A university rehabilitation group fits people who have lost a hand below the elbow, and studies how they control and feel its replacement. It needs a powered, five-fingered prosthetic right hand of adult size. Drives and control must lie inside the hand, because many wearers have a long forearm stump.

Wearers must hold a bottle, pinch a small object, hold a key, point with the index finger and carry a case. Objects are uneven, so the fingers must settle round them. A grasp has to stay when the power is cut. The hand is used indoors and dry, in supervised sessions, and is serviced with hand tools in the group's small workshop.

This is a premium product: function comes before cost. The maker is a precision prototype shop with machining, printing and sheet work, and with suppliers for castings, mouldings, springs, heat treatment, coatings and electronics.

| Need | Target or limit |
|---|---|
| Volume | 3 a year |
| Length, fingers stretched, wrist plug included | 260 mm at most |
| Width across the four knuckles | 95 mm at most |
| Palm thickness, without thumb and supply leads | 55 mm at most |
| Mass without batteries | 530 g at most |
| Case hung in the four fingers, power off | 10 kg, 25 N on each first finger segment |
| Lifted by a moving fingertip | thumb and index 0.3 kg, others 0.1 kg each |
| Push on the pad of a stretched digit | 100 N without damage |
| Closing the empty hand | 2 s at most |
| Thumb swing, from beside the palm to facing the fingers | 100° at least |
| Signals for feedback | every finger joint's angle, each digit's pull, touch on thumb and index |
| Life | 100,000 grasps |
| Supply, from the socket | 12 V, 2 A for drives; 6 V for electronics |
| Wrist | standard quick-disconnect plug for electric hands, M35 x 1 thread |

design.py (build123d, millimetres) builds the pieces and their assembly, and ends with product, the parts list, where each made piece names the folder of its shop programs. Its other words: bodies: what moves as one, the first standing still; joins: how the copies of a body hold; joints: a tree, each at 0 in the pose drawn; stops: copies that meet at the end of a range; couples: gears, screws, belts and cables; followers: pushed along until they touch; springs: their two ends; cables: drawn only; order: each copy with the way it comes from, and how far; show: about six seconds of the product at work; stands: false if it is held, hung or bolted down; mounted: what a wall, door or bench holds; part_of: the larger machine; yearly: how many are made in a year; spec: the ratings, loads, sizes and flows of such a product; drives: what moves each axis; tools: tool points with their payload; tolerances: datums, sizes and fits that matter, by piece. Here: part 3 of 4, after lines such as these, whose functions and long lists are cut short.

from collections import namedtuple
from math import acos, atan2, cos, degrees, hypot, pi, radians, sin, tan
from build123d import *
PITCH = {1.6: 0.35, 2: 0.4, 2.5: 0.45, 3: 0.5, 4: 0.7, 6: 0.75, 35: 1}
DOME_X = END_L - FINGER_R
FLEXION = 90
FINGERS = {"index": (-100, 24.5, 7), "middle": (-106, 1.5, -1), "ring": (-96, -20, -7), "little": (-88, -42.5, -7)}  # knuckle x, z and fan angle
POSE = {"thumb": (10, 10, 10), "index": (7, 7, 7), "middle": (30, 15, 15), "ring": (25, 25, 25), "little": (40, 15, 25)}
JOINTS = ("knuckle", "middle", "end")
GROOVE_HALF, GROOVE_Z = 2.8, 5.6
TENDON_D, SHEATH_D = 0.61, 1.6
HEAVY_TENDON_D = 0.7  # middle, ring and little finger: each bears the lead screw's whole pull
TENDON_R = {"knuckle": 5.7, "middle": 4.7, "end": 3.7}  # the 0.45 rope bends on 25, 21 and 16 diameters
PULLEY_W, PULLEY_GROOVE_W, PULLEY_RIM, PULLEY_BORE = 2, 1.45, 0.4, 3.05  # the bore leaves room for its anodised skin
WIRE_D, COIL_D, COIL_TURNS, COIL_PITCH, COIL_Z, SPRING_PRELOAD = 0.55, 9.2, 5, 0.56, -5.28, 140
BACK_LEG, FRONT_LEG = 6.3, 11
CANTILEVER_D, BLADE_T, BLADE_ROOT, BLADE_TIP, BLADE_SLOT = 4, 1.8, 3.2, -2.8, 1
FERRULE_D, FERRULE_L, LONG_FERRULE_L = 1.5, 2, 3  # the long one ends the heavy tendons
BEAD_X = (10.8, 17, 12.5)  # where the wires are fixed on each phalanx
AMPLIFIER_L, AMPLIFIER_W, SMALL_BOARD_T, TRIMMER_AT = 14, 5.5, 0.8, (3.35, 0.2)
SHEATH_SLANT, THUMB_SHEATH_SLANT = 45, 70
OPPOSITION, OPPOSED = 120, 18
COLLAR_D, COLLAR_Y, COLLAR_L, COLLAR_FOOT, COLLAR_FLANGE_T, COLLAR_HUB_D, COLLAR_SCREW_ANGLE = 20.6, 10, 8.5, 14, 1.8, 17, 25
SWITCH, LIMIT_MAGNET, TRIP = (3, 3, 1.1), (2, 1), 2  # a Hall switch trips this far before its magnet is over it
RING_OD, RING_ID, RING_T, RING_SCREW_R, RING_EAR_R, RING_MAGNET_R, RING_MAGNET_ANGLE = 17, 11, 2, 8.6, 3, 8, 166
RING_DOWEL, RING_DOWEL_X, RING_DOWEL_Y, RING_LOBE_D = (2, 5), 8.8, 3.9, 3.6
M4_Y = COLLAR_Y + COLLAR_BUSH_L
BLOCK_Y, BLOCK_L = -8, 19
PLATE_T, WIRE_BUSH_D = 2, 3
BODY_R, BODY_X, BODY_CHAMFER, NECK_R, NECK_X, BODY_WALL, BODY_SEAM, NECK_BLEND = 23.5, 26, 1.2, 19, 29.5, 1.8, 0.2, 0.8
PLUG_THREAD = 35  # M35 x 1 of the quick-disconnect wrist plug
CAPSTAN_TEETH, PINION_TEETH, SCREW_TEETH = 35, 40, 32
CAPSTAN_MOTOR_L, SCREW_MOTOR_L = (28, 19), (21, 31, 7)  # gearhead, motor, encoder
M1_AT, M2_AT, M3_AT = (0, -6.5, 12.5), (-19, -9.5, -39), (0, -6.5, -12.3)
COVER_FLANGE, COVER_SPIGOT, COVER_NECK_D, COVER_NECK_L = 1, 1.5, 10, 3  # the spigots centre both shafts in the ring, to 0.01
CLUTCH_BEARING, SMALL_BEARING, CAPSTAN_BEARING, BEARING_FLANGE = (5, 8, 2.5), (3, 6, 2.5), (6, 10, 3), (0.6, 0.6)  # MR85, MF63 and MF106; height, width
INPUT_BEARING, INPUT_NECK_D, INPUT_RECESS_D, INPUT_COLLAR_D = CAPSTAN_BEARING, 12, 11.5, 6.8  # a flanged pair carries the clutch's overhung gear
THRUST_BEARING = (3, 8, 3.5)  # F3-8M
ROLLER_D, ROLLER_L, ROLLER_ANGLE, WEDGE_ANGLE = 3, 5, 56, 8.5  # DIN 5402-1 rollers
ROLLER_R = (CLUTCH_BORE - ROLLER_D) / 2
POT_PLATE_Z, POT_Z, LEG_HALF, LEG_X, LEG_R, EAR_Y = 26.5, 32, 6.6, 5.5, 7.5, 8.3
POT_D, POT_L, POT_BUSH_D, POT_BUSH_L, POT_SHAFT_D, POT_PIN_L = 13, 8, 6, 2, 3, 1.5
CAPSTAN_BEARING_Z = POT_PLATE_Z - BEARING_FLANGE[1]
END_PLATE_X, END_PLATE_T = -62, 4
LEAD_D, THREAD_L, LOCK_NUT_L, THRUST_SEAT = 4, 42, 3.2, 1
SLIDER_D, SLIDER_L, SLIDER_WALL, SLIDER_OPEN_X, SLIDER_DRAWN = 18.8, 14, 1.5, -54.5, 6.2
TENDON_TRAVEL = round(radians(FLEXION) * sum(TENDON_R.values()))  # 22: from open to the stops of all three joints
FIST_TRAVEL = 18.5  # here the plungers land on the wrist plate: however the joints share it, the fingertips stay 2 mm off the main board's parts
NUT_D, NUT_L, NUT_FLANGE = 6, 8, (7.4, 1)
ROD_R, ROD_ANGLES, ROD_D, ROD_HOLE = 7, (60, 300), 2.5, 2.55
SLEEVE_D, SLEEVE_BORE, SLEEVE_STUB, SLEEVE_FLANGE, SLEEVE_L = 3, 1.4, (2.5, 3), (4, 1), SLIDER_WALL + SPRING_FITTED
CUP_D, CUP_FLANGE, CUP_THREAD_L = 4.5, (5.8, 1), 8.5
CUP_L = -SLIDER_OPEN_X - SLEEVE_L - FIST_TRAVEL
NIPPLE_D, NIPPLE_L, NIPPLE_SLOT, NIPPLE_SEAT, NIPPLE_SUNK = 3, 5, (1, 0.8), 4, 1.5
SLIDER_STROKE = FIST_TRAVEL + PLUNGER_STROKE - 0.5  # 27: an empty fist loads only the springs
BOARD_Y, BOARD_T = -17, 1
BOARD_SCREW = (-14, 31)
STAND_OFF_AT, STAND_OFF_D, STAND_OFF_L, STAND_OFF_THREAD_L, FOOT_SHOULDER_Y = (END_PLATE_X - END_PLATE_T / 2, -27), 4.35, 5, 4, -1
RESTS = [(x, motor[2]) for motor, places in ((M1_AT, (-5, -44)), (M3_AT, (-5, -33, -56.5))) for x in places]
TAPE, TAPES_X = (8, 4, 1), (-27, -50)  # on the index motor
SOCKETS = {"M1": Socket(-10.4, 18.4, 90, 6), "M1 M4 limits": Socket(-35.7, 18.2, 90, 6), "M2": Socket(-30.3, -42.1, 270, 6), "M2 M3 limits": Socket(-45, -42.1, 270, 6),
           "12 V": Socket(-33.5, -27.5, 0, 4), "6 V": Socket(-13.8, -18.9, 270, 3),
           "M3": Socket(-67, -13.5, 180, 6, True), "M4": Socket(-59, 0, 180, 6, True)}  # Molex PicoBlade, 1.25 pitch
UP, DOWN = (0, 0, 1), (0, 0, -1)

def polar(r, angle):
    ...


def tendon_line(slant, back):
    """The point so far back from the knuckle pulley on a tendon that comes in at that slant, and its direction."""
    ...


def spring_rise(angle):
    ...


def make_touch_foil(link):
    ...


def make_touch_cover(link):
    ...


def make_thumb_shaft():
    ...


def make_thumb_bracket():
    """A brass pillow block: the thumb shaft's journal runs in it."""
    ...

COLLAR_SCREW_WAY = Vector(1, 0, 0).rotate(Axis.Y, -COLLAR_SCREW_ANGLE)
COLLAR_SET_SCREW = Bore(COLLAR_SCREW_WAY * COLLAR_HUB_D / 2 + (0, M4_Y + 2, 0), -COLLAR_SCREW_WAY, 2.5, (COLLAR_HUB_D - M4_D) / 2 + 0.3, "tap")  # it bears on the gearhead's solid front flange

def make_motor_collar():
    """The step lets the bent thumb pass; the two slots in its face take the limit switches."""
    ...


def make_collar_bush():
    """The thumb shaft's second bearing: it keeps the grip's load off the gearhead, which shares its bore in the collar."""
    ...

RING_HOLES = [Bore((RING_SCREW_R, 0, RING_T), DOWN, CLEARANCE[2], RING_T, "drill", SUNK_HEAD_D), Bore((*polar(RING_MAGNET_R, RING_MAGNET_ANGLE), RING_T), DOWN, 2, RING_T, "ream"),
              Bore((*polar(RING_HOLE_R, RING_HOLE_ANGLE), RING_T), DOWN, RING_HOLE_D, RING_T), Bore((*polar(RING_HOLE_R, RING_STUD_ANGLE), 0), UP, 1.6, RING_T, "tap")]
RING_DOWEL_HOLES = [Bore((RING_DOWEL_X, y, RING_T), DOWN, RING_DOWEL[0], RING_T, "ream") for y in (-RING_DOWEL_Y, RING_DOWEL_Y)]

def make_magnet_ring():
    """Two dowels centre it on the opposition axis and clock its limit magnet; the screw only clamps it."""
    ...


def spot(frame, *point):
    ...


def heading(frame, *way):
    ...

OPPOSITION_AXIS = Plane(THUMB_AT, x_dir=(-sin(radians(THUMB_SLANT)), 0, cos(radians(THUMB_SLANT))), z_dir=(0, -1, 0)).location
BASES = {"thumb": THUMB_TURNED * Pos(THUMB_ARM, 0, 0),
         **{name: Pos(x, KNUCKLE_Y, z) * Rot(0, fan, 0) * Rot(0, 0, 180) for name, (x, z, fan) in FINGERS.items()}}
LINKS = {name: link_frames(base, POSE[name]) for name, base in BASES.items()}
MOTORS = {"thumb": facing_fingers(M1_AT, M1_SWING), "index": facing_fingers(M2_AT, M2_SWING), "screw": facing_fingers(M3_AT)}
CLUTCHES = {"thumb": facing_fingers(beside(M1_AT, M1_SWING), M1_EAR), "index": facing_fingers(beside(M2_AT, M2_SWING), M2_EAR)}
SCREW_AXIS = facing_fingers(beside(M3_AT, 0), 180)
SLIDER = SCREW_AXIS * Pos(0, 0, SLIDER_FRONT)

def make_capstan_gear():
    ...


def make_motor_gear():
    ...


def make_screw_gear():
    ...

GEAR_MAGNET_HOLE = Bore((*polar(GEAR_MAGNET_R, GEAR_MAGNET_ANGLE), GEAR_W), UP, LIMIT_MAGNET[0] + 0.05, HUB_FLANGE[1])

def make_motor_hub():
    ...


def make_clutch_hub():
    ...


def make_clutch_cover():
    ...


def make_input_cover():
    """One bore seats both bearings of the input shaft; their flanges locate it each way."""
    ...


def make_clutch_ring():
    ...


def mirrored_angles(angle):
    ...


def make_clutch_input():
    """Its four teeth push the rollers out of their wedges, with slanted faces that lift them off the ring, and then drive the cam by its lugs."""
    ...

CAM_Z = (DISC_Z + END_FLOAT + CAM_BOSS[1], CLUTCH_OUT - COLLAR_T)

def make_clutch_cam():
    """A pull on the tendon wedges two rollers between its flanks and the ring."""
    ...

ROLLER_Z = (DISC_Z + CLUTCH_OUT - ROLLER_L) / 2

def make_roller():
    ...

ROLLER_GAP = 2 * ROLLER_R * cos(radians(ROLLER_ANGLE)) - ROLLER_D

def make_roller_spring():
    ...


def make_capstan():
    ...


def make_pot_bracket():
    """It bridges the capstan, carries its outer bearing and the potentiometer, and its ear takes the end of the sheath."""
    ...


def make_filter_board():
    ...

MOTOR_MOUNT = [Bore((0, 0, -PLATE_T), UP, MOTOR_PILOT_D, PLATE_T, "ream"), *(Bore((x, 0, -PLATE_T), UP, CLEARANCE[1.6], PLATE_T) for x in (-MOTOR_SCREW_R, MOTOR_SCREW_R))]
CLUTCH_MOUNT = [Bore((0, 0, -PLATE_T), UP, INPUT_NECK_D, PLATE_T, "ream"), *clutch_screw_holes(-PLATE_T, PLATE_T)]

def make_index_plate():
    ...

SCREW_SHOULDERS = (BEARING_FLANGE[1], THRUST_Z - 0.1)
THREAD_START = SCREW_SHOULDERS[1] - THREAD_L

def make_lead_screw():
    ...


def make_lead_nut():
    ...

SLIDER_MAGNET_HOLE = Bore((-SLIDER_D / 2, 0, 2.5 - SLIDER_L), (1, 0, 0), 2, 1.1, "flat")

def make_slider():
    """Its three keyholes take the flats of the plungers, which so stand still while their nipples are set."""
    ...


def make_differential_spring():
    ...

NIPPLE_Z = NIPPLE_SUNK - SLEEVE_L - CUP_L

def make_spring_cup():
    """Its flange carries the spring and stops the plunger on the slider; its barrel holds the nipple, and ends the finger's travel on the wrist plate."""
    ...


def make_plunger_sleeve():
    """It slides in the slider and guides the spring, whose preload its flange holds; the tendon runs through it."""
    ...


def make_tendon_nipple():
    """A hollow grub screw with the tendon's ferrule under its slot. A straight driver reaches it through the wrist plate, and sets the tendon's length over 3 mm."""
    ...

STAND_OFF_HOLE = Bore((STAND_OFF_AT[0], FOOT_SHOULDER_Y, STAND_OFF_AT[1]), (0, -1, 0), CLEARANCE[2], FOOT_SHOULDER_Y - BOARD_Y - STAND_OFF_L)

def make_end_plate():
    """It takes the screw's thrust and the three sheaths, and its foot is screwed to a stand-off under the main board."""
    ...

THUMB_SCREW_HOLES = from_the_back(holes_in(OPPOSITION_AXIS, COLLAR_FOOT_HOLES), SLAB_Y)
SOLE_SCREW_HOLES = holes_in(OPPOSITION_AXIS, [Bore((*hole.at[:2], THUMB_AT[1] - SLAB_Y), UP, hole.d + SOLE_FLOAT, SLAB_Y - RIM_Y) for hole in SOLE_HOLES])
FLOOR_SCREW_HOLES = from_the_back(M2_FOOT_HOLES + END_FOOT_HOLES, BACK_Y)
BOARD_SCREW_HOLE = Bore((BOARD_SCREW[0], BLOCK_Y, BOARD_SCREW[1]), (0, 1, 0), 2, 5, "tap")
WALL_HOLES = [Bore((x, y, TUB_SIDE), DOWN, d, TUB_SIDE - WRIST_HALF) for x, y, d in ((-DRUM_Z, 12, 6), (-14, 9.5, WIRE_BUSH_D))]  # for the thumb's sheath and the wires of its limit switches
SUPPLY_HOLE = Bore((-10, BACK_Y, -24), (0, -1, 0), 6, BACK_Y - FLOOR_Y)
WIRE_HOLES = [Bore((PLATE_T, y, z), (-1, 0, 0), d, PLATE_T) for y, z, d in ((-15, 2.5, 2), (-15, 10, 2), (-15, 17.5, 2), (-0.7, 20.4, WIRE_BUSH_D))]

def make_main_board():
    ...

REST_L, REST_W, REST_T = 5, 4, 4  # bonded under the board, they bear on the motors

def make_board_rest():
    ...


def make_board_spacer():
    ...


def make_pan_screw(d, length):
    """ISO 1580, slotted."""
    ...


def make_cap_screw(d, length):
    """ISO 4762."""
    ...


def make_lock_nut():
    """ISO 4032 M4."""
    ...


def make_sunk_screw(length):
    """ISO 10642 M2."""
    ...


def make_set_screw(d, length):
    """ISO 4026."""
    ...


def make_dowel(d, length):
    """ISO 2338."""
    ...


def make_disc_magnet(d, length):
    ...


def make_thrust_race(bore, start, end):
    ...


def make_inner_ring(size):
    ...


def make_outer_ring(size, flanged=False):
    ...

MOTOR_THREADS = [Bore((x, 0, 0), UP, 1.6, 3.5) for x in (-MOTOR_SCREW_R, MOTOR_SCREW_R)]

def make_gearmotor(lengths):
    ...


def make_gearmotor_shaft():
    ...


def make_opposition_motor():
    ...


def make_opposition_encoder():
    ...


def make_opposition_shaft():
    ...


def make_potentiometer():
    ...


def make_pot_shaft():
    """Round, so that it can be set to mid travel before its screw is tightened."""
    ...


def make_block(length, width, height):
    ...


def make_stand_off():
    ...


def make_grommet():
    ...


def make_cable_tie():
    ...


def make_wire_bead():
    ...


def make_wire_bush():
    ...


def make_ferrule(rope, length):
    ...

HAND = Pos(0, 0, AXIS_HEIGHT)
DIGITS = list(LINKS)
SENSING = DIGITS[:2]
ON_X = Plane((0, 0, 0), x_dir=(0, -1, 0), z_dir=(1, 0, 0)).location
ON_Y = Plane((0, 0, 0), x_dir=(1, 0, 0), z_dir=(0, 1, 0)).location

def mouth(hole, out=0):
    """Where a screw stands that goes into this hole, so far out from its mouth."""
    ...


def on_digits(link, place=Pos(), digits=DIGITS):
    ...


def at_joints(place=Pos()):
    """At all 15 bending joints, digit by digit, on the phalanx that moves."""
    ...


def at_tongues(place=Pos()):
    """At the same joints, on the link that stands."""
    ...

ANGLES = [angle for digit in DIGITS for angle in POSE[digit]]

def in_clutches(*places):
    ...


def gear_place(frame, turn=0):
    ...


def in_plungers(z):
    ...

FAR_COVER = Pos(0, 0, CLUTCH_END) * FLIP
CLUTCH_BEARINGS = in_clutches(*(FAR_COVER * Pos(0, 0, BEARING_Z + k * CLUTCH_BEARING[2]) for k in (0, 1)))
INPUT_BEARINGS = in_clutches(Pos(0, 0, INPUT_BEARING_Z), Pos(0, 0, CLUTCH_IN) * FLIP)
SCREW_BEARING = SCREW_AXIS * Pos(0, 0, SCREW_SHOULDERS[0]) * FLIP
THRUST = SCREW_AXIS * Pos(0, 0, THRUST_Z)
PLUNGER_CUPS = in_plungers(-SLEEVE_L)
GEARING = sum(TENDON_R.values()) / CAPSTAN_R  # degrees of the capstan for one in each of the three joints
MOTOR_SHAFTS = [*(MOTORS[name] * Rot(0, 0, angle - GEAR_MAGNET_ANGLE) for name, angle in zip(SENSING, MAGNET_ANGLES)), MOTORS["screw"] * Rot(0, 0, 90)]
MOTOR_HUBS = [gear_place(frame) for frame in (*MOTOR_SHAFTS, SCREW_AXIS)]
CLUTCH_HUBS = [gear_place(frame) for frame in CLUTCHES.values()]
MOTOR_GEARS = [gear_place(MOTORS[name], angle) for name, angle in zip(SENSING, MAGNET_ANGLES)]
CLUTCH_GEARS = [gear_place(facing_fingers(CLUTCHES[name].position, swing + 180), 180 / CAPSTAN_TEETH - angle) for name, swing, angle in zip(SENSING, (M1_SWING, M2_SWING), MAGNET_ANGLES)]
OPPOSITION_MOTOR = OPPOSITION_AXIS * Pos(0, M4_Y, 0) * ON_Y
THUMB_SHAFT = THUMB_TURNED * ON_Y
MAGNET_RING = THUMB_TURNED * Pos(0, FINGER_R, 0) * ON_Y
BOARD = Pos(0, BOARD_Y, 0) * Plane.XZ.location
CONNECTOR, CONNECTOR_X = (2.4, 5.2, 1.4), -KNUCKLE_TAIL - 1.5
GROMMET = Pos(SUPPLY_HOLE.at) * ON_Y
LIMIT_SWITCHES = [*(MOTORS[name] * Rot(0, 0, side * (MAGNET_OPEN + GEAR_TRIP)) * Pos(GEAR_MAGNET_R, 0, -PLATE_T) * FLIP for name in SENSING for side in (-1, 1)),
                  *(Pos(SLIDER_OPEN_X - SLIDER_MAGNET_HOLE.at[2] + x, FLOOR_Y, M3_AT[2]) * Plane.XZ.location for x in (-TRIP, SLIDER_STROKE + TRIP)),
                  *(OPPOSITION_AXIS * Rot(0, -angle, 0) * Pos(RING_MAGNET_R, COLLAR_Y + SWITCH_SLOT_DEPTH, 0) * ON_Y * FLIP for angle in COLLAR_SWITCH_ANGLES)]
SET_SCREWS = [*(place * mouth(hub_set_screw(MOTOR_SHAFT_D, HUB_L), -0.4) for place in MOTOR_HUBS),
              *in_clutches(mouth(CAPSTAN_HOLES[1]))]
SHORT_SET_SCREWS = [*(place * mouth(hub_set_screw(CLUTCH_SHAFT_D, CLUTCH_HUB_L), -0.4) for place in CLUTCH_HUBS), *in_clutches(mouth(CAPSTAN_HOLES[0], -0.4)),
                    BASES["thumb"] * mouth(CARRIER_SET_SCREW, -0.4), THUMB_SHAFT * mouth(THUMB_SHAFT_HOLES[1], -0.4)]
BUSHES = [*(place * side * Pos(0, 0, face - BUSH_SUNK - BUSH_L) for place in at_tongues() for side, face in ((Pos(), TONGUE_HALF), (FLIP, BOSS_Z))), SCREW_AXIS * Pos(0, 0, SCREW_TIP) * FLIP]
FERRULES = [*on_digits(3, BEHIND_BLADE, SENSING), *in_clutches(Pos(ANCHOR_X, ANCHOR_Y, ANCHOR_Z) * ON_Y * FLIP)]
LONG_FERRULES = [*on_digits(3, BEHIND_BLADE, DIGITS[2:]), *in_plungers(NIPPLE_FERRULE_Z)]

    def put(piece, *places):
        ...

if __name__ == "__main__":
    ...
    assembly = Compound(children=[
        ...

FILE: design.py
        *put(make_block(2.4, 2, 0.1), *on_digits(3, Pos(DOME_X + BLADE_T / 2, 0, 2.1) * ON_X)),  # Strain gauge
        *put(make_ferrule(TENDON_D, FERRULE_L), *FERRULES),  # Tendon ferrule
        *put(make_ferrule(HEAVY_TENDON_D, LONG_FERRULE_L), *LONG_FERRULES),  # Long tendon ferrule
        *put(make_wire_bead(), *(place * Pos(x, 0, GROOVE_Z) for place, x in zip(at_joints(), BEAD_X * len(DIGITS)))),  # Wire bead
        *put(make_touch_foil("first"), *on_digits(1, digits=SENSING)),  # Long touch sensor
        *put(make_touch_foil("middle"), *on_digits(2, digits=SENSING)),  # Short touch sensor
        *put(make_touch_cover("first"), *on_digits(1, digits=SENSING)),  # Long touch cover
        *put(make_touch_cover("middle"), *on_digits(2, digits=SENSING)),  # Short touch cover
        *put(make_block(*CONNECTOR), *on_digits(0, Pos(CONNECTOR_X, 0, GROOVE_Z))),  # Finger connector
        HAND * OPPOSITION_AXIS * make_thumb_bracket(),  # Thumb bracket-1
        HAND * OPPOSITION_AXIS * make_motor_collar(),  # Motor collar-1
        *put(make_sunk_screw(8), *(mouth(hole) for hole in THUMB_SCREW_HOLES)),  # Thumb screw
        *put(make_cap_screw(2, 8), mouth(SOLE_SCREW_HOLES[0])),  # Sole screw
        *put(make_cap_screw(3, 8), *(mouth(hole) for hole in SOLE_SCREW_HOLES[1:])),  # Upright screw
        HAND * OPPOSITION_AXIS * Pos(0, COLLAR_Y, 0) * ON_Y * make_collar_bush(),  # Collar bush-1
        HAND * OPPOSITION_AXIS * mouth(COLLAR_SET_SCREW) * make_set_screw(2.5, 2.5),  # Collar set screw-1
        HAND * OPPOSITION_MOTOR * make_opposition_motor(),  # Opposition motor-1
        HAND * OPPOSITION_MOTOR * make_opposition_encoder(),  # Opposition encoder-1
        HAND * THUMB_SHAFT * Pos(0, 0, M4_Y) * make_opposition_shaft(),  # Opposition motor shaft-1
        HAND * THUMB_SHAFT * make_thumb_shaft(),  # Thumb shaft-1
        HAND * MAGNET_RING * make_magnet_ring(),  # Magnet ring-1
        HAND * MAGNET_RING * mouth(RING_HOLES[0]) * make_sunk_screw(5),  # Ring screw-1
        *put(make_dowel(*RING_DOWEL), *(MAGNET_RING * mouth(hole, -RING_DOWEL[1]) for hole in RING_DOWEL_HOLES)),  # Ring dowel
        HAND * MAGNET_RING * mouth(RING_HOLES[3]) * make_pan_screw(1.6, 2),  # Ring face screw-1
        HAND * make_index_plate(),  # Index drive plate-1
        *put(make_sunk_screw(5), *(mouth(hole) for hole in FLOOR_SCREW_HOLES)),  # Floor screw
        *put(make_gearmotor(CAPSTAN_MOTOR_L), *(MOTORS[name] for name in SENSING)),  # Capstan motor
        *put(make_gearmotor_shaft(), *MOTOR_SHAFTS[:2]),  # Capstan motor shaft
        HAND * MOTORS["screw"] * make_gearmotor(SCREW_MOTOR_L),  # Screw motor-1
        HAND * MOTOR_SHAFTS[2] * make_gearmotor_shaft(),  # Screw motor shaft-1
        *put(make_pan_screw(1.6, 5), *(frame * mouth(hole) for frame in MOTORS.values() for hole in MOTOR_MOUNT[1:])),  # Motor screw
        *put(make_motor_hub(), *MOTOR_HUBS),  # Motor hub
        *put(make_clutch_hub(), *CLUTCH_HUBS),  # Clutch hub
        *put(make_capstan_gear(), *MOTOR_GEARS, *CLUTCH_GEARS),  # Capstan gear
        HAND * gear_place(MOTORS["screw"]) * make_motor_gear(),  # Motor gear-1
        HAND * gear_place(SCREW_AXIS, 180 / SCREW_TEETH) * make_screw_gear(),  # Screw gear-1
        *put(make_set_screw(2, 3), *SET_SCREWS),  # Set screw
        *put(make_set_screw(2, 2), *SHORT_SET_SCREWS),  # Short set screw
        *put(make_clutch_cover(), *in_clutches(FAR_COVER)),  # Clutch cover
        *put(make_input_cover(), *CLUTCHES.values()),  # Input cover
        *put(make_clutch_ring(), *in_clutches(Pos(0, 0, COVER_FLANGE))),  # Clutch ring
        *put(make_outer_ring(CLUTCH_BEARING), *CLUTCH_BEARINGS),  # Clutch bearing outer
        *put(make_inner_ring(CLUTCH_BEARING), *CLUTCH_BEARINGS),  # Clutch bearing inner
        *put(make_outer_ring(INPUT_BEARING, True), *INPUT_BEARINGS),  # Input bearing outer
        *put(make_inner_ring(INPUT_BEARING), *INPUT_BEARINGS),  # Input bearing inner
        *put(make_clutch_input(), *CLUTCHES.values()),  # Clutch input shaft
        *put(make_clutch_cam(), *CLUTCHES.values()),  # Clutch cam
        *put(make_roller(), *in_clutches(*(Pos(*polar(ROLLER_R, angle), ROLLER_Z) for angle in mirrored_angles(ROLLER_ANGLE)))),  # Roller
        *put(make_roller_spring(), *in_clutches(*(Rot(0, 0, turn) * Pos(-ROLLER_GAP / 2, polar(ROLLER_R, ROLLER_ANGLE)[1], sum(CAM_Z) / 2) * ON_X for turn in (0, 180)))),  # Roller spring
        *put(make_cap_screw(1.6, 18), *in_clutches(*(mouth(hole) for hole in CLUTCH_MOUNT[1:]))),  # Clutch screw
        *put(make_capstan(), *CLUTCHES.values()),  # Capstan
        *put(make_pot_bracket(), *CLUTCHES.values()),  # Potentiometer bracket
        *put(make_outer_ring(CAPSTAN_BEARING, True), *in_clutches(Pos(0, 0, CAPSTAN_BEARING_Z))),  # Capstan bearing outer
        *put(make_inner_ring(CAPSTAN_BEARING), *in_clutches(Pos(0, 0, CAPSTAN_BEARING_Z))),  # Capstan bearing inner
        *put(make_potentiometer(), *in_clutches(Pos(0, 0, POT_Z))),  # Potentiometer
        *put(make_pot_shaft(), *in_clutches(Pos(0, 0, POT_Z))),  # Potentiometer shaft
        *put(make_filter_board(), *in_clutches(Pos(0, 0, POT_Z + POT_L + POT_PIN_L))),  # Filter board
        HAND * SCREW_AXIS * make_lead_screw(),  # Lead screw-1
        *put(make_outer_ring(SMALL_BEARING, True), SCREW_BEARING),  # Flanged bearing outer
        *put(make_inner_ring(SMALL_BEARING), SCREW_BEARING),  # Flanged bearing inner
        HAND * THRUST * make_thrust_race(THRUST_BEARING[0] + 0.2, THRUST_BEARING[2] - 1, THRUST_BEARING[2]),  # Thrust bearing outer-1
        HAND * THRUST * make_thrust_race(THRUST_BEARING[0], 0, THRUST_BEARING[2] - 1.02),  # Thrust bearing inner-1
        HAND * THRUST * Pos(0, 0, -LOCK_NUT_L) * make_lock_nut(),  # Lock nut-1
        *put(make_dowel(ROD_D, PLATE_T + END_PLATE_T - END_PLATE_X), *(SCREW_AXIS * Pos(*polar(ROD_R, angle), -PLATE_T) for angle in ROD_ANGLES)),  # Guide rod
        HAND * make_end_plate(),  # End plate-1
        HAND * SLIDER * make_slider(),  # Slider-1
        HAND * SLIDER * make_lead_nut(),  # Lead nut-1
        *put(make_spring_cup(), *PLUNGER_CUPS),  # Spring cup
        *put(make_plunger_sleeve(), *PLUNGER_CUPS),  # Plunger sleeve
        *put(make_tendon_nipple(), *in_plungers(NIPPLE_Z)),  # Tendon nipple
        *put(make_differential_spring(), *PLUNGER_CUPS),  # Differential spring
        *put(make_disc_magnet(*LIMIT_MAGNET), *(place * Pos(GEAR_MAGNET_HOLE.at) for place in MOTOR_HUBS[:2])),  # Gear magnet
        *put(make_disc_magnet(*LIMIT_MAGNET), SLIDER * mouth(SLIDER_MAGNET_HOLE, -SLIDER_MAGNET_HOLE.depth), MAGNET_RING * Pos(*RING_HOLES[1].at[:2], RING_T - LIMIT_MAGNET[1])),  # Limit magnet
        *put(make_block(*SWITCH), *LIMIT_SWITCHES),  # Limit switch
        HAND * GROMMET * make_grommet(),  # Supply grommet-1
        HAND * GROMMET * Pos(0, 0, -SUPPLY_HOLE.depth - 3) * make_cable_tie(),  # Cable tie-1
        *put(make_wire_bush(), mouth(WIRE_HOLES[-1]), mouth(WALL_HOLES[-1])),  # Wire bush
        *put(make_board_rest(), *(Pos(x - REST_L / 2, BOARD_Y, z + REST_W / 2) * ON_Y for x, z in RESTS)),  # Board rest
        *put(make_block(*TAPE), *(Pos(x, BOARD_Y, M2_AT[2]) * ON_Y for x in TAPES_X)),  # Board tape
        HAND * Pos(STAND_OFF_AT[0], BOARD_Y, STAND_OFF_AT[1]) * ON_Y * make_stand_off(),  # Board stand-off-1
        HAND * BOARD * make_main_board(),  # Main board-1
        HAND * Pos(BOARD_SCREW[0], BOARD_Y, BOARD_SCREW[1]) * ON_Y * make_board_spacer(),  # Board spacer-1
        *put(make_pan_screw(2, 14), mouth(BOARD_SCREW_HOLE, BLOCK_Y - BOARD_Y + BOARD_T), mouth(STAND_OFF_HOLE)),  # Board screw
    ])


# ---------------------------------------------------------------- the product

ALLOY, BRIGHT = "aluminium 7075-T6", "aluminium"
STAINLESS = "stainless steel 303"
PLUG = "quick-disconnect wrist plug for electric hands, with coaxial socket"
CAPSTAN_MOTOR = "DC gear motor 13 x 19 mm, 12 V 1.1 W, planetary gearhead 491:1"
SCREW_MOTOR = "DC gear motor 13 x 31 mm, 12 V 2.7 W, planetary gearhead 14:1, 950 rpm without load, incremental encoder"
OPPOSITION_GEARMOTOR = "DC gear motor 12 x 16 mm, 12 V 0.5 W, planetary gearhead 1024:1 for 0.3 N m, 14.5 rpm without load, incremental encoder"
POTENTIOMETER = "conductive-plastic potentiometer 10 k, 13 mm"


def made(name, material=ALLOY, finish=BRIGHT, **more):
    return {name: {"folder": name.lower().replace(" ", "_"), "material": material, "finish": finish, **more}}


def bought(name, what, finish=None, **more):
    return {name: {"bought": what, **({"finish": finish} if finish else {}), **more}}

def thread(d, start, end, male=False):
    return {"male": male, "d": d, "pitch": PITCH[d], "from": list(start), "to": list(end)}


def slotted(name, d, length):
    return bought(name, f"slotted pan head screw ISO 1580 M{d}x{length}", "stainless steel", material="stainless steel 304", threads=[thread(d, (0, 0, 0), (0, 0, -length), True)])


def copies(piece, *numbers):
    return [f"{piece}-{number}" for number in numbers]


def world(frame, *point):
    return [round(v, 3) for v in spot(HAND * frame, *point)]


def way(frame, *direction):
    return [round(v, 5) for v in heading(frame, *direction).normalized()]


MOTOR_TAPS = [thread(hole.d, hole.at, (*hole.at[:2], hole.depth)) for hole in MOTOR_THREADS]
pieces = {
    **made("Frame"), **made("Wrist plate"), **made("Wrist adapter"), **made("Index bracket"), **made("Knuckle bracket"), **made("Finger base"),
    **made("Thumb carrier"), **made("First phalanx"), **made("Middle phalanx"), **made("End phalanx"), **made("Magnet ring"), **made("Index drive plate"),
    **made("Knuckle pulley"), **made("Middle pulley"), **made("End pulley"), **made("Clutch cover"), **made("Capstan"), **made("Potentiometer bracket"),
    **made("End plate"), **made("Slider"), **made("Board spacer"),
    **made("Joint pin", STAINLESS, "stainless steel"), **made("Cantilever"), **made("Thumb shaft", "alloy steel 42CrMo4", "nickel"),
    **made("Lead screw", "stainless steel 304", "stainless steel", threads=[thread(LEAD_D, (0, 0, THREAD_START), (0, 0, SCREW_SHOULDERS[1]), True)]),
    **made("Lead nut", "phosphor bronze", "bronze", threads=[thread(LEAD_D, (0, 0, NUT_FLANGE[1] - NUT_L), (0, 0, NUT_FLANGE[1]))]),
    **made("Clutch ring", "stainless steel 440C", "stainless steel"), **made("Clutch input shaft", "stainless steel 316", "stainless steel"),
    **made("Clutch cam", "stainless steel 440C", "stainless steel"),
    **bought("Roller", "cylindrical roller DIN 5402-1 3 x 5, hardened to 60 HRC and ground", "steel", material="bearing steel 100Cr6", grams=0.27),
    **made("Motor hub"), **made("Clutch hub"),
    **made("Thumb bracket", "brass C360", "brass"), **made("Spring cup", threads=[thread(NIPPLE_D, (0, 0, -CUP_L), (0, 0, CUP_THREAD_L - CUP_L))]),
    **made("Tendon nipple", "brass C360", "brass", threads=[thread(NIPPLE_D, (0, 0, 0), (0, 0, NIPPLE_L), True)]),
    **made("Plunger sleeve", "brass C360", "brass"),
    **made("Capstan gear", "acetal (POM)", "#efe6d6 plastic"), **made("Motor gear", "acetal (POM)", "#efe6d6 plastic"), **made("Screw gear", "acetal (POM)", "#efe6d6 plastic"),
    **made("Joint bush", "phosphor bronze", "bronze"), **made("Motor collar", finish="black paint"), **made("Board rest", "acrylic", "black plastic"),
    **made("Long touch cover", "rubber", "black rubber"), **made("Short touch cover", "rubber", "black rubber"),
    **made("Roller spring", "spring steel", "steel"), **made("Differential spring", "spring steel", "steel"),
    **{name: piece for angle in sorted(set(ANGLES)) for name, piece in made(f"Return spring at {angle}", "spring steel", "steel", flexible=True).items()},
    **made("Main board", "FR4", "#1f6b2c plastic"), **made("Amplifier board", "FR4", "#1f6b2c plastic"), **made("Filter board", "FR4", "#1f6b2c plastic"),
    **made("Collar bush", "phosphor bronze", "bronze"), **made("Input cover"),
    **bought("Wrist plug", PLUG, "aluminium", grams=22, threads=[thread(PLUG_THREAD, (0, 0, BODY_X - BODY_WALL), (0, 0, NECK_X), True)]),
    **bought("Plug ball cage", PLUG, "#231a17 plastic", grams=1.8), **bought("Plug seal", PLUG, "black plastic", grams=0.2),
    **bought("Plug socket", PLUG, "black plastic", grams=7), **bought("Plug insulator", PLUG, "#22327f plastic", grams=0.2),
    **bought("Capstan motor", CAPSTAN_MOTOR, "black plastic", grams=23, threads=MOTOR_TAPS), **bought("Capstan motor shaft", CAPSTAN_MOTOR, "steel", grams=1),
    **bought("Screw motor", SCREW_MOTOR, "steel", grams=31, threads=MOTOR_TAPS), **bought("Screw motor shaft", SCREW_MOTOR, "steel", grams=1),
    **bought("Opposition motor", OPPOSITION_GEARMOTOR, "#6b605c paint", grams=22), **bought("Opposition encoder", OPPOSITION_GEARMOTOR, "black plastic", grams=1.5),
    **bought("Opposition motor shaft", OPPOSITION_GEARMOTOR, "steel", grams=0.3),
    **bought("Potentiometer", POTENTIOMETER, "#2a7fb8 plastic", grams=3, threads=[thread(POT_BUSH_D, (0, 0, -POT_BUSH_L), (0, 0, 0), True)]),
    **bought("Potentiometer shaft", POTENTIOMETER, "steel", grams=0.5),
    **bought("Clutch bearing outer", "ball bearing MR85ZZ 5 x 8 x 2.5", "steel", grams=0.25), **bought("Clutch bearing inner", "ball bearing MR85ZZ 5 x 8 x 2.5", "steel", grams=0.15),
    **bought("Flanged bearing outer", "flanged ball bearing MF63ZZ 3 x 6 x 2.5", "steel", grams=0.25), **bought("Flanged bearing inner", "flanged ball bearing MF63ZZ 3 x 6 x 2.5", "steel", grams=0.1),
    **bought("Capstan bearing outer", "flanged ball bearing MF106ZZ 6 x 10 x 3", "steel", grams=0.5), **bought("Capstan bearing inner", "flanged ball bearing MF106ZZ 6 x 10 x 3", "steel", grams=0.25),
    **bought("Input bearing outer", "flanged ball bearing MF106ZZ 6 x 10 x 3", "steel", grams=0.5), **bought("Input bearing inner", "flanged ball bearing MF106ZZ 6 x 10 x 3", "steel", grams=0.25),
    **bought("Thrust bearing outer", "thrust ball bearing F3-8M 3 x 8 x 3.5", "steel", grams=0.3), **bought("Thrust bearing inner", "thrust ball bearing F3-8M 3 x 8 x 3.5", "steel", grams=0.5),
    **bought("Angle sensor", "linear Hall sensor 5 V, SOT-23 on a flexible carrier", "#5a4426 plastic", grams=0.03),
    **bought("Limit switch", "unipolar Hall switch 5 V, 6 mT", "black plastic", grams=0.02),
    **bought("Joint magnet", "NdFeB block magnet 2 x 2 x 1.5", "nickel", grams=0.05), **bought("Counter magnet", "MAGNET 3x2"),
    **bought("Limit magnet", "MAGNET 2x1"), **bought("Gear magnet", "MAGNET 2x1"),
    **bought("Offset trimmer", "SMD trimmer 100 ohm, 3 mm", "nickel", grams=0.03), **bought("Wire bush", "nylon wire bush 3 mm", "black plastic", grams=0.01),
    **bought("Strain gauge", "foil strain gauge 350 ohm", "#b87333 plastic"),
    **bought("Tendon ferrule", "swaged stainless end stop for 0.6 mm wire rope", "stainless steel"),
    **bought("Long tendon ferrule", "swaged stainless end stop for 0.7 mm wire rope", "stainless steel"),
    **bought("Long touch sensor", "optical touch sensor foil 5 V, 13 x 18", "black plastic", grams=0.1),
    **bought("Short touch sensor", "optical touch sensor foil 5 V, 9 x 18", "black plastic", grams=0.1),
    **bought("Finger connector", "solder terminal for a flat lead, 0.5 mm pitch", "#c9b27a plastic", grams=0.03),
    **bought("Supply grommet", "rubber grommet for a 6 mm hole", "black rubber", material="rubber"), **bought("Cable tie", "nylon cable tie 2 mm", "black plastic", grams=0.05),
    **bought("Wire bead", "clear hot-melt adhesive", "clear", grams=0.01), **bought("Board tape", "peelable double-sided foam tape, 1 mm", "black rubber", material="foam"),
    **bought("Base dowel", "ISO2338 2x6"), **bought("Guide rod", "hardened ground shaft 2.5 h6, cut to 68", "steel", grams=2.6),
    **bought("Board stand-off", "SMT stand-off M2 x 5, tinned steel, blind", "nickel", grams=0.5, threads=[thread(2, (0, 0, STAND_OFF_L - STAND_OFF_THREAD_L), (0, 0, STAND_OFF_L))]),
    **bought("Lock nut", "ISO4032 M4"), **bought("Ring dowel", "ISO2338 2x5"), **bought("Upright screw", "ISO4762 M3x8"), **slotted("Ring face screw", 1.6, 2),
    **slotted("Wrist screw", 2.5, 25), **slotted("Base screw", 2, 8), **slotted("Motor screw", 1.6, 5), **slotted("Board screw", 2, 14),
    **bought("Bracket screw", "ISO10642 M2x8"), **bought("Thumb screw", "ISO10642 M2x8"), **bought("Sole screw", "ISO4762 M2x8"),
    **bought("Ring screw", "ISO10642 M2x5"), **bought("Floor screw", "ISO10642 M2x5"), **bought("Clutch screw", "ISO4762 M1.6x18"),
    **bought("Set screw", "ISO4026 M2x3"), **bought("Short set screw", "ISO4026 M2x2"), **bought("Collar set screw", "ISO4026 M2.5x2.5"),
}

# All screws, set screws, nipples and the lock nut go in with removable thread locker.
bodies = {"palm": ["Frame-1"]}
joins, joints, stops, springs, drives, couples, followers, order = [], [], [], [], [], [], [], []
tip_steps = {}


def join(how, *pairs):
    joins.extend([a, b, how] for a, b in pairs)


def step(names, frame=Pos(), direction=(0, -1, 0), travel=30):
    return {"put": [names] if isinstance(names, str) else names, "from": way(frame, *direction), "travel": travel}


def hinge(name, on, moves, frame, axis=UP, **more):
    joints.append({"name": name, "type": "hinge", "on": on, "moves": moves, "at": world(frame), "axis": way(frame, *axis), **more})


# Digits. One tendon pulls all three joints of a digit, each with its force times the pulley's radius.
PHALANGES = ("First phalanx", "Middle phalanx", "End phalanx")
PULLEYS = ("Knuckle pulley", "Middle pulley", "End pulley")
for n, digit in enumerate(DIGITS, 1):
    holder = "Thumb carrier-1" if n == 1 else f"Finger base-{n - 1}"
    body = "thumb carrier" if n == 1 else "palm"
    steps, pads = [{"put": [holder]}, step(f"Finger connector-{n}", BASES[digit], UP, 8)], []
    bodies.setdefault(body, []).extend([holder, f"Finger connector-{n}"])
    join("glue", (f"Finger connector-{n}", holder))
    for k, joint in enumerate(JOINTS):
        j, angle = 3 * (n - 1) + k, POSE[digit][k]
        fixed, moving = at_tongues()[j], at_joints()[j]
        name, link, phalanx = f"{digit} {joint}", f"{digit} {PHALANGES[k].lower()}", f"{PHALANGES[k]}-{n}"
        spring = f"Return spring at {angle}-{ANGLES[:j + 1].count(angle)}"
        pin, magnet, sensor, bead, wheel = f"Joint pin-{j + 1}", f"Joint magnet-{j + 1}", f"Angle sensor-{j + 1}", f"Wire bead-{j + 1}", f"{PULLEYS[k]}-{n}"
        bushes, counter = copies("Joint bush", 2 * j + 1, 2 * j + 2), f"Counter magnet-{j + 1}"
        bodies[body] += [magnet, counter, wheel, spring, *bushes]
        bodies[link] = [phalanx, pin, sensor, bead]
        join("press", (pin, phalanx), *((bush, holder) for bush in bushes))
        join("glue", (magnet, holder), (counter, holder), (sensor, phalanx), (bead, phalanx))
        hinge(name, body, link, moving, range=[-angle, FLEXION - angle])
        stops += [{"joint": name, "at": at, "between": [phalanx, holder]} for at in (-angle, FLEXION - angle)]
        springs.append({"copy": spring, "from": [body, world(fixed, -BACK_LEG, -COIL_D / 2, COIL_Z)], "to": [link, world(moving, FRONT_LEG, -COIL_D / 2, COIL_Z + spring_rise(angle))]})
        if digit not in SENSING:
            share = min(angle / SLIDER_DRAWN, (FLEXION - angle) / (TENDON_TRAVEL - SLIDER_DRAWN))
            couples.append({"follows": name, "drive": f"{digit} plunger", "ratio": round(share - 0.005, 2), "cable": True})
        elif k:
            couples.append({"follows": name, "drive": f"{digit} knuckle", "ratio": 1, "cable": True})
        if joint == "end":
            blade, gauge = f"Cantilever-{n}", f"Strain gauge-{n}"
            ferrule, ferrule_l = (f"Tendon ferrule-{n}", FERRULE_L) if digit in SENSING else (f"Long tendon ferrule-{n - len(SENSING)}", LONG_FERRULE_L)
            bodies[link] += [blade, gauge, ferrule]
            join("press", (blade, phalanx))
            join("glue", (gauge, blade))
            tip_steps[digit] = [{"put": [ferrule], "path": [list(heading(moving, -(BLADE_T + ferrule_l) / 2, 0, 0)), list(heading(moving, 0, 0, 12))]},
                                {"group": f"{digit} tension sensor", "steps": [{"put": [blade]}, step(gauge, moving, (1, 0, 0), 5)]},
                                step(f"@{digit} tension sensor", moving, UP, 12), step(bead, moving, UP, 6)]
        steps += [step(bushes[0], fixed, UP, 8), step(bushes[1], fixed, DOWN, 8), step(magnet, fixed, (0, 1, 0), 8), step(counter, fixed, UP, 8),
                  step(wheel, fixed, (1, 0, 0), 18), step(spring, fixed, DOWN, 8),
                  step(phalanx, moving, (1, 0, 0), 22), step(pin, moving, UP, 16), step(sensor, moving, UP, 6)]
        if joint != "end":
            steps.append(step(bead, moving, UP, 6))
        if k == 0:
            amplifier, trimmer = f"Amplifier board-{n}", f"Offset trimmer-{n}"
            bodies[link] += [amplifier, trimmer]
            join("glue", (amplifier, phalanx))
            join("solder", (trimmer, amplifier))
            steps += [{"group": f"{digit} amplifier", "steps": [{"put": [amplifier]}, step(trimmer, moving, UP, 4)]}, step(f"@{digit} amplifier", moving, UP, 6)]
        if k < 2 and digit in SENSING:
            foil, cover = (f"{('Long', 'Short')[k]} touch {part}-{n}" for part in ("sensor", "cover"))
            bodies[link] += [foil, cover]
            join("glue", (foil, phalanx), (cover, foil))
            pads += [step(foil, moving, (0, 1, 0), 10), step(cover, moving, (0, 1, 0), 10)]
        holder, body = phalanx, link
    steps += pads
    if digit == "thumb":
        steps += [step(copies("Ring dowel", 1, 2), MAGNET_RING, UP, 8),
                  {"group": "magnet ring", "steps": [{"put": ["Magnet ring-1"]}, step("Limit magnet-2", MAGNET_RING, UP, 5), step("Ring face screw-1", MAGNET_RING, DOWN, 5)]}, step("@magnet ring", MAGNET_RING, UP, 8),
                  step("Ring screw-1", MAGNET_RING, UP, 8), step("Thumb shaft-1", THUMB_SHAFT, UP, 20), step("Short set screw-5", BASES[digit], (-1, 0, 0), 6)]
    else:
        bracket = "Index bracket-1" if n == 2 else f"Knuckle bracket-{n - 2}"
        join("press", (f"Base dowel-{n - 1}", f"Finger base-{n - 1}"))
        steps += [step(name, BASES[digit], (-1, 0, 0), 12) for name in (f"Base dowel-{n - 1}", bracket, copies("Base screw", 2 * n - 3, 2 * n - 2))]
    order.append({"group": digit, "steps": steps})

# Thumb opposition: only the friction of its five planetary stages holds it without power
bodies["thumb carrier"] += ["Thumb shaft-1", "Opposition motor shaft-1", *copies("Short set screw", 5, 6), "Magnet ring-1", "Ring screw-1", "Ring face screw-1",
                            *copies("Ring dowel", 1, 2), "Limit magnet-2"]
joints.insert(0, {"name": "thumb opposition", "type": "hinge", "on": "palm", "moves": "thumb carrier", "at": world(OPPOSITION_AXIS), "axis": way(OPPOSITION_AXIS, 0, -1, 0),
                  "range": [-OPPOSED, OPPOSITION - OPPOSED]})
drives.append({"joint": "thumb opposition", "by": ["Opposition motor-1", "Opposition motor shaft-1"], "rated": 0.3, "peak": 0.45, "speed": 80})
join("press", ("Collar bush-1", "Motor collar-1"), *((dowel, "Thumb carrier-1") for dowel in copies("Ring dowel", 1, 2)))
join("glue", ("Limit magnet-2", "Magnet ring-1"), *((switch, "Motor collar-1") for switch in copies("Limit switch", 7, 8)))


def bearing(kind, number):
    return [f"{kind} bearing outer-{number}", f"{kind} bearing inner-{number}"]


def gear_steps(name, wheel, hub_copy, screw, place, magnet=None):
    """A gear is pressed onto its hub, and both go on the shaft."""
    join("press", (wheel, hub_copy))
    inner = [{"put": [wheel]}, step(hub_copy, place, UP, 8)]
    if magnet:
        join("glue", (magnet, hub_copy))
        inner.append(step(magnet, place, UP, 8))
    return [{"group": name, "steps": inner}, step("@" + name, place, DOWN, 12), step(screw, place, (1, 0, 0), 4)]


GEARHEAD_RATED, GEARHEAD_PEAK, GEARHEAD_SPEED = 0.29, 0.45, 120  # N m, N m, degrees a second


def capstan_drive(n, digit, plate):
    """Bodies, joints and assembly of M1 or M2. Meshing the gears one tooth further takes up 1.2 mm of tendon."""
    # The rating is the sum over the digit's three joints, of which the knuckle gets 40 %
    frame, motor = CLUTCHES[digit], MOTORS[digit]
    near_cover, far_cover, outboard, inboard = f"Input cover-{n}", f"Clutch cover-{n}", 2 * n - 1, 2 * n
    shaft, cam, drum, bracket = f"Clutch input shaft-{n}", f"Clutch cam-{n}", f"Capstan-{n}", f"Potentiometer bracket-{n}"
    rollers, first = copies("Roller", *range(4 * n - 3, 4 * n + 1)), 4 * n - 3
    roller_springs, ferrule = copies("Roller spring", 2 * n - 1, 2 * n), f"Tendon ferrule-{len(SENSING) + n}"
    bodies[f"{digit} capstan"] = [shaft, cam, drum, *rollers, *roller_springs, f"Potentiometer shaft-{n}", f"Clutch hub-{n}", f"Capstan gear-{n + 2}", f"Set screw-{n + 4}",
                                  *copies("Short set screw", n, n + 2), *copies("Input bearing inner", outboard, inboard), *copies("Clutch bearing inner", outboard, inboard),
                                  f"Capstan bearing inner-{n}", ferrule]
    bodies[f"{digit} motor gear"] = [f"Capstan motor shaft-{n}", f"Motor hub-{n}", f"Capstan gear-{n}", f"Set screw-{n}", f"Gear magnet-{n}"]
    hinge(f"{digit} capstan", "palm", f"{digit} capstan", frame)
    hinge(f"{digit} motor", "palm", f"{digit} motor gear", motor)
    couples.extend([{"follows": f"{digit} capstan", "drive": f"{digit} knuckle", "ratio": round(GEARING, 4), "cable": True},
                    {"follows": f"{digit} motor", "drive": f"{digit} capstan", "ratio": -1, "between": copies("Capstan gear", n, n + 2)}])
    drives.append({"joint": f"{digit} knuckle", "by": [f"Capstan motor-{n}", f"Capstan motor shaft-{n}"], "brake": True,
                   "rated": round(GEARHEAD_RATED * GEARING, 2), "peak": round(GEARHEAD_PEAK * GEARING, 2), "speed": round(GEARHEAD_SPEED / GEARING)})
    for k in (outboard, inboard):  # a press fit would take the play out of these thin bearings: the inner rings are bonded, and the outer ones slide
        join("glue", (f"Input bearing inner-{k}", shaft), (f"Clutch bearing inner-{k}", cam))
    join("glue", (f"Capstan bearing inner-{n}", drum))
    join("solder", (f"Filter board-{n}", f"Potentiometer-{n}"))
    join("glue", *((switch, plate) for switch in copies("Limit switch", 2 * n - 1, 2 * n)))
    output = [{"put": [cam]}, *(step(bearing("Clutch", k), frame, UP, 16) for k in (inboard, outboard)), step(far_cover, frame, UP, 18),
              step(f"Clutch ring-{n}", frame, DOWN, 12), step(rollers, frame, DOWN, 10), step(roller_springs, frame, DOWN, 10),
              {"group": f"{digit} drum", "steps": [{"put": [drum]}, step(bearing("Capstan", n), frame, UP, 6)]},
              step(f"@{digit} drum", frame, UP, 12), step(f"Short set screw-{n + 2}", frame, (0, 1, 0), 4),
              {"group": f"{digit} input", "steps": [{"put": [shaft]}, *(step(part, frame, DOWN, 16) for part in (bearing("Input", inboard), near_cover, bearing("Input", outboard)))]},
              step(f"@{digit} input", frame, DOWN, 10)]
    return [{"group": f"{digit} clutch", "steps": output}, step(f"@{digit} clutch", frame, UP, 14), step(bracket, frame, UP, 20),
            step(copies("Clutch screw", *range(first, first + 4)), frame, DOWN, 20), step([f"Potentiometer-{n}", f"Potentiometer shaft-{n}"], frame, UP, 12),
            step(f"Set screw-{n + 4}", frame, (0, 1, 0), 4), step(f"Filter board-{n}", frame, UP, 6),
            step([f"Capstan motor-{n}", f"Capstan motor shaft-{n}"], motor, UP, 14), step(copies("Motor screw", 2 * n - 1, 2 * n), motor, DOWN, 8),
            step(copies("Limit switch", 2 * n - 1, 2 * n), motor, DOWN, 6),
            *gear_steps(f"{digit} clutch gear", f"Capstan gear-{n + 2}", f"Clutch hub-{n}", f"Short set screw-{n}", CLUTCH_HUBS[n - 1]),
            *gear_steps(f"{digit} motor gear", f"Capstan gear-{n}", f"Motor hub-{n}", f"Set screw-{n}", MOTOR_HUBS[n - 1], f"Gear magnet-{n}")]


# Three-finger drive: 50 N at rated torque and 160 N at peak, and the fingers shut in 1.5 s; the M4 thread locks itself
SLIDER_PER_DEGREE = -PINION_TEETH / SCREW_TEETH * PITCH[LEAD_D] / 360  # of the motor
bodies["slider"] = ["Slider-1", "Lead nut-1", "Limit magnet-1"]
bodies["lead screw"] = ["Lead screw-1", "Motor hub-4", "Screw gear-1", "Set screw-4", "Flanged bearing inner-1", "Thrust bearing inner-1", "Lock nut-1"]
bodies["screw motor gear"] = ["Screw motor shaft-1", "Motor hub-3", "Motor gear-1", "Set screw-3"]
joints.append({"name": "slider", "type": "slide", "on": "palm", "moves": "slider", "at": world(SLIDER), "axis": [1, 0, 0], "range": [-SLIDER_DRAWN, SLIDER_STROKE - SLIDER_DRAWN]})
hinge("lead screw", "palm", "lead screw", SCREW_AXIS)
hinge("screw motor", "palm", "screw motor gear", MOTORS["screw"], range=[round(travel / SLIDER_PER_DEGREE) for travel in (SLIDER_STROKE - SLIDER_DRAWN, -SLIDER_DRAWN)])
drives.append({"joint": "screw motor", "by": ["Screw motor-1", "Screw motor shaft-1"], "rated": 0.028, "peak": 0.09, "speed": 5200})
couples += [{"follows": "lead screw", "drive": "screw motor", "ratio": -PINION_TEETH / SCREW_TEETH, "between": ["Screw gear-1", "Motor gear-1"]},
            {"follows": "slider", "drive": "lead screw", "ratio": PITCH[LEAD_D] / 360, "between": ["Lead nut-1", "Lead screw-1"]}]
END_BUSH = f"Joint bush-{len(BUSHES)}"
join("press", ("Lead nut-1", "Slider-1"), ("Flanged bearing outer-1", "Wrist plate-1"), ("Flanged bearing inner-1", "Lead screw-1"), (END_BUSH, "End plate-1"))
join("glue", ("Limit magnet-1", "Slider-1"), ("Lock nut-1", "Lead screw-1"), *((rod, "End plate-1") for rod in copies("Guide rod", 1, 2)),
     ("Wire bush-1", "Wrist plate-1"), ("Wire bush-2", "Frame-1"),
     *((switch, "Frame-1") for switch in copies("Limit switch", 5, 6)))
# A plunger's spring keeps its flange on the slider, which so takes it along until its cup lands on the wrist plate; its travel is the tendon's, counted from the palm.
PLUNGERS = ("ring", "middle", "little")
PLUNGER_FERRULES = copies("Long tendon ferrule", 4, 5, 6)
for n, (digit, place) in enumerate(zip(PLUNGERS, in_plungers(0)), 1):
    bodies[f"{digit} plunger"] = [f"Spring cup-{n}", f"Plunger sleeve-{n}", f"Tendon nipple-{n}", PLUNGER_FERRULES[n - 1]]
    bodies["slider"].append(f"Differential spring-{n}")
    join("press", (f"Spring cup-{n}", f"Plunger sleeve-{n}"))
    join("glue", (f"Tendon nipple-{n}", f"Spring cup-{n}"))  # its thread locker
    followers.append({"joint": f"{digit} plunger", "between": [f"Plunger sleeve-{n}", "Slider-1"], "toward": 1})
    joints.append({"name": f"{digit} plunger", "type": "slide", "on": "palm", "moves": f"{digit} plunger", "at": world(place), "axis": [1, 0, 0], "range": [-SLIDER_DRAWN, FIST_TRAVEL - SLIDER_DRAWN]})
    stops.append({"joint": f"{digit} plunger", "at": FIST_TRAVEL - SLIDER_DRAWN, "between": [f"Spring cup-{n}", "Wrist plate-1"]})
    springs.append({"copy": f"Differential spring-{n}", "from": ["slider", world(place, 0, 0, -SLIDER_WALL)], "to": [f"{digit} plunger", world(place, 0, 0, -SLEEVE_L)]})

BOARD_RESTS, BOARD_TAPES = copies("Board rest", *range(1, len(RESTS) + 1)), copies("Board tape", 1, 2)
join("solder", ("Board stand-off-1", "Main board-1"))
join("glue", *((pad, "Main board-1") for pad in BOARD_RESTS + BOARD_TAPES))

TO_FINGERS, TO_WRIST, TO_BACK = (-1, 0, 0), (1, 0, 0), (0, 1, 0)
order += [
    {"group": "slider", "steps": [{"put": ["Slider-1"]}, step("Lead nut-1", SLIDER, UP, 10), step("Limit magnet-1", SLIDER, (-1, 0, 0), 5),
                                  step(copies("Plunger sleeve", 1, 2, 3), SLIDER, UP, 25), step(copies("Differential spring", 1, 2, 3), SLIDER, DOWN, 28),
                                  step(copies("Spring cup", 1, 2, 3), SLIDER, DOWN, 8), step(copies("Tendon nipple", 1, 2, 3), SLIDER, DOWN, 8)]},
    {"group": "end plate", "steps": [{"put": ["End plate-1"]}, step(END_BUSH, direction=TO_FINGERS, travel=6), step(copies("Guide rod", 1, 2), direction=TO_WRIST, travel=8)]},
    {"group": "wrist drives", "steps": [
        {"put": ["Wrist plate-1"]}, step("Wire bush-1", direction=TO_WRIST, travel=6),
        *capstan_drive(1, "thumb", "Wrist plate-1"),
        step(["Screw motor-1", "Screw motor shaft-1"], direction=TO_FINGERS, travel=14), step(copies("Motor screw", 5, 6), direction=TO_WRIST, travel=8),
        step(bearing("Flanged", 1), direction=TO_FINGERS, travel=6), step("Lead screw-1", direction=TO_FINGERS, travel=14),
        step("@slider", direction=TO_FINGERS, travel=52), step("Lock nut-1", direction=TO_FINGERS, travel=12), step(bearing("Thrust", 1), direction=TO_FINGERS, travel=10),
        step("@end plate", direction=TO_FINGERS, travel=70)]},
    {"group": "index drive", "steps": [{"put": ["Index drive plate-1"]}, *capstan_drive(2, "index", "Index drive plate-1")]},
    {"group": "wrist", "steps": [{"put": ["Wrist adapter-1"]}, step(["Wrist plug-1", "Plug ball cage-1", "Plug seal-1", "Plug socket-1", "Plug insulator-1"], direction=TO_WRIST, travel=10)]},
    {"group": "thumb bracket", "steps": [{"put": ["Thumb bracket-1"]}, step("@thumb", OPPOSITION_AXIS, (0, 1, 0), 22)]},
    {"group": "collar", "steps": [{"put": ["Motor collar-1"]}, step("Collar bush-1", OPPOSITION_AXIS, (0, -1, 0), 6),
                                  step(["Opposition motor-1", "Opposition encoder-1", "Opposition motor shaft-1"], OPPOSITION_AXIS, (0, 1, 0), 18),
                                  step("Collar set screw-1", OPPOSITION_AXIS, COLLAR_SCREW_WAY, 8),
                                  *(step(f"Limit switch-{k}", LIMIT_SWITCHES[k - 1], UP, 5) for k in (7, 8))]},
    {"put": ["Frame-1"]}, step(copies("Limit switch", 5, 6), travel=45), step("Supply grommet-1", direction=TO_BACK, travel=8), step("Cable tie-1", travel=45),
    step("Wire bush-2", direction=UP, travel=5),
    step("@index drive", travel=50), step("@wrist drives", travel=50), step(copies("Floor screw", 1, 2, 3, 4), direction=TO_BACK, travel=8),
    step("@collar"), step(copies("Thumb screw", 1, 2), direction=TO_BACK, travel=12),
    step("@thumb bracket", OPPOSITION_AXIS, (0, -1, 0), 30), step(["Sole screw-1", *copies("Upright screw", 1, 2)], direction=TO_BACK, travel=12),
    {"put": ["Short set screw-6"], "path": [list(heading(THUMB_SHAFT, -5, 0, 0)), list(heading(THUMB_SHAFT, 0, 0, -2)), [0, -25, 0]]},
    # Each tendon comes swaged at its drive's end, and is threaded from there. With the digit bent, its other end stands out of the cantilever's seat, and is swaged too.
    {"put": ["Tendon ferrule-3"], "path": [list(heading(CLUTCHES["thumb"], 0, -6.5, 0)), [-26, 0, 0], [0, 30, 0]]},
    {"put": ["Tendon ferrule-4"], "path": [list(heading(CLUTCHES["index"], 0, -10.5, 0)), [0, -30, 0]]},
    step(PLUNGER_FERRULES, direction=TO_WRIST, travel=36), *tip_steps["thumb"],
    *(one for n, digit in reversed(list(enumerate(FINGERS, 1)))
      for one in (step("@" + digit), step(copies("Bracket screw", 2 * n - 1, 2 * n), direction=TO_BACK, travel=12), *tip_steps[digit])),
    # The nipples are set with the fingers open, before the screw's two gears cover their holes in the wrist plate.
    *gear_steps("screw gear", "Screw gear-1", "Motor hub-4", "Set screw-4", MOTOR_HUBS[3]), *gear_steps("motor gear", "Motor gear-1", "Motor hub-3", "Set screw-3", MOTOR_HUBS[2]),
    step("@wrist", direction=TO_WRIST, travel=15), step(copies("Wrist screw", 1, 2, 3, 4, 5), direction=TO_WRIST, travel=28),
    {"group": "main board", "steps": [{"put": ["Main board-1"]}, step(["Board stand-off-1", *BOARD_RESTS], direction=TO_BACK, travel=6)]},
    step("Board spacer-1"), step(BOARD_TAPES), step("@main board"), step("Board screw-1"), step("Board screw-2", direction=TO_BACK, travel=42),
]

# Rails: 12 V, 1.5 A with all bridges at their current limits, from the motor battery through fuse F1 to four bridges; 6 V, 0.3 A, from the logic battery,
#   five NiMH cells, through fuse F2 to three 5 V regulators (processors, digit sensors, drive sensors), which regulate down to 5.4 V, 1.08 V a cell;
#   D1 lies across the rail, and trips F2 on a reversed battery. Both are fused at the batteries too, and come in through the grommet in the frame's back.
#   There is no stop button: with the supply cut, the clutches and the lead screw keep the grasp.
# M1, 0.24 A: bridge U9, processor U1; grey ribbon, with its potentiometer.   M2, 0.24 A: U10, U2; black lead, with its potentiometer.
# M3, 0.94 A: U11, U2; red lead, with its encoder.                            M4, 0.114 A: U12, U1; red lead, with its encoder.
# Limit switches: inputs of U1 and U2, by one lead for M1 and M4, and one for M2 and M3.
# Angle, tension and touch sensors: analogue inputs of the master U7, by fine wires to each digit's connector and a flat lead from there.
#   The little finger's end joint goes only to the interface socket: the master has 23 inputs.
#   The five tensions also go to U1 and U2, which stop a motor at 45 N on any of its fingertips' gauges.
RED, BLACK, GREY, FLAT, GREEN, COPPER = "#c8241c plastic", "black plastic", "#b9ad8e plastic", "#c39c86 plastic", "#7fb08a plastic", "#b5472c plastic"
FINE_D, HOOKUP_D, SUPPLY_D, FLAT_D, SOCKET_PITCH, FLAT_PITCH, FOIL_PITCH = 0.3, 0.8, 1.3, 0.4, 1.25, 0.5, 1
LEG_SHRINK_D = 0.9  # heat-shrink on the legs of the collar's switches
TWIST, TWIST_STEPS = 60, 3  # degrees a step, and steps from one place of a route to the next
ALONG_X, ALONG_Y, ALONG_Z = (1, 0, 0), (0, 1, 0), (0, 0, 1)
cables = []


def stay(body, frame, at, direction):
    return [body, world(frame, *at), way(frame, *direction)]


def in_palm(at, direction):
    return stay("palm", Pos(), at, direction)


def cable(d, finish, *through):
    cables.append({"d": d, "finish": finish, "through": list(through)})


def link_bodies(digit):
    return ["thumb carrier" if digit == "thumb" else "palm", *(f"{digit} {phalanx.lower()}" for phalanx in PHALANGES)]


def headings(places):
    steps = [(Vector(b) - Vector(a)).normalized() for a, b in zip(places, places[1:])]
    return [(a + b).normalized() for a, b in zip(steps[:1] + steps, steps + steps[-1:])]


def wire(d, finish, places, owners=()):
    """A wire runs smoothly through places in the palm's frame; owners: the bodies that hold the last of them."""
    owners = ["palm"] * (len(places) - len(owners)) + list(owners)
    cable(d, finish, *(stay(body, Pos(), at, direction) for body, at, direction in zip(owners, places, headings(places))))


def bundle(route, count, d, twisted=1):
    """The ways of so many wires that lie round a route; they are twisted over that many of its first places."""
    steps = TWIST_STEPS * (twisted - 1)
    if steps:
        route = [Spline(*route[:twisted]) @ (n / steps) for n in range(steps)] + route[twisted - 1:]
    radius, across, lines = 0.52 * d / sin(pi / count), Vector(0.3, 0.5, 0.8), [[] for _ in range(count)]
    for n, (at, ahead) in enumerate(zip(route, headings(route))):
        across = (across - ahead * across.dot(ahead)).normalized()
        for k, line in enumerate(lines):
            u, v = polar(radius, 360 * k / count + TWIST * min(n, steps))
            line.append(Vector(at) + across * u + ahead.cross(across) * v)
    return lines


def from_socket(socket, pin, pitch=SOCKET_PITCH, mouth=2.6, height=1.7):
    """Where the wire of this pin leaves its socket on the main board, and a little further."""
    (ax, az), y = polar(1, socket.faces), BOARD_Y + height if socket.under else BOARD_Y - BOARD_T - height
    aside = (pin - (socket.ways + 1) / 2) * pitch * (-1 if socket.under else 1)
    return [Vector(socket.x + ax * out - az * aside, y, socket.z + az * out + ax * aside) for out in (mouth, mouth + 0.6)]


def lead(name, pins, finish, route, ends, twisted=1):
    """Wires from a socket along a route, each to its own end."""
    for pin, line, end in zip(pins, bundle(route, len(pins), HOOKUP_D, twisted), ends):
        wire(HOOKUP_D, finish, from_socket(SOCKETS[name], pin) + line + end)


def onto(frame, *at, off=(0, 0, 2)):
    return [spot(frame, *(Vector(at) + off)), spot(frame, *at)]


def terminals(frame, length):
    return [onto(frame, 0, y, length + 1.2) for y in (-3, 3)]


def filter_pads(digit):
    return [onto(CLUTCHES[digit], x, 4.6, POT_Z + POT_L + POT_PIN_L + SMALL_BOARD_T + 0.4, off=(0, -1, 2.5)) for x in (-1.8, 0, 1.8)]

def switch_legs(number, side):
    """Supply, signal and ground of a Hall switch."""
    return [onto(LIMIT_SWITCHES[number - 1], *(Vector(side) * SWITCH[0] / 2 + Vector(-side[1], side[0], 0) * leg + (0, 0, 0.55)), off=Vector(side) * 1.2) for leg in (-0.9, 0, 0.9)]


def limit_lead(name, signals, finish, route, first, hop, second, twisted=1):
    """Supply and ground go to the first switch and hop on to the second; each switch has its own signal wire."""
    supply, signal, ground = bundle(hop, 3, HOOKUP_D)
    lead(name, (1, signals[0], 6, signals[1]), finish, route, [*first, signal + second[1]], twisted)
    for leg, line in ((0, supply), (2, ground)):
        wire(HOOKUP_D, finish, first[leg][::-1] + line + second[leg])


def under_gear(digit, *angles):
    return [spot(MOTORS[digit], *polar(7.6, angle), -4.8) for angle in angles]


# Tendons: pre-stretched stainless rope, in greased sheaths of coiled wire with a bore of 0.8.
# Thumb and index: 7 x 19, 0.45 under a nylon coat, breaking load 152 N. Middle, ring and little finger: 7 x 37, 0.7 bare, breaking load 360 N at least.
def round_pulleys(digit, rope, ferrule_l):
    """The tendon takes a full turn round each pulley and ends on the cantilever."""
    names, points = link_bodies(digit), []
    entry = 90 + (THUMB_SHEATH_SLANT if digit == "thumb" else SHEATH_SLANT)
    for k, joint in enumerate(JOINTS):
        j, side = 3 * DIGITS.index(digit) + k, (PULLEY_GROOVE_W - rope) / 2 * (-1) ** k
        radius = TENDON_R[joint] + (rope - TENDON_D) / 2
        turn = [(0, entry)] * (k == 0) + [(0, 85), (0, 20), (0, -50), (1, -160), (1, -215), (1, -275)]
        for moves, angle in turn:
            frame = (at_joints() if moves else at_tongues())[j]
            points.append(stay(names[k + moves], frame, (*polar(radius, angle), side * max(-1, min(1, (-angle - 90) / 130))), (*polar(1, angle - 90), 0)))
    return points + [stay(names[3], LINKS[digit][3], (DOME_X + x, 0, 0), ALONG_X) for x in (-1.5, BLADE_T / 2 + ferrule_l)]


def into_base(digit, back):
    at, direction = tendon_line(THUMB_SHEATH_SLANT if digit == "thumb" else SHEATH_SLANT, back)
    return stay(link_bodies(digit)[0], BASES[digit], at, direction)
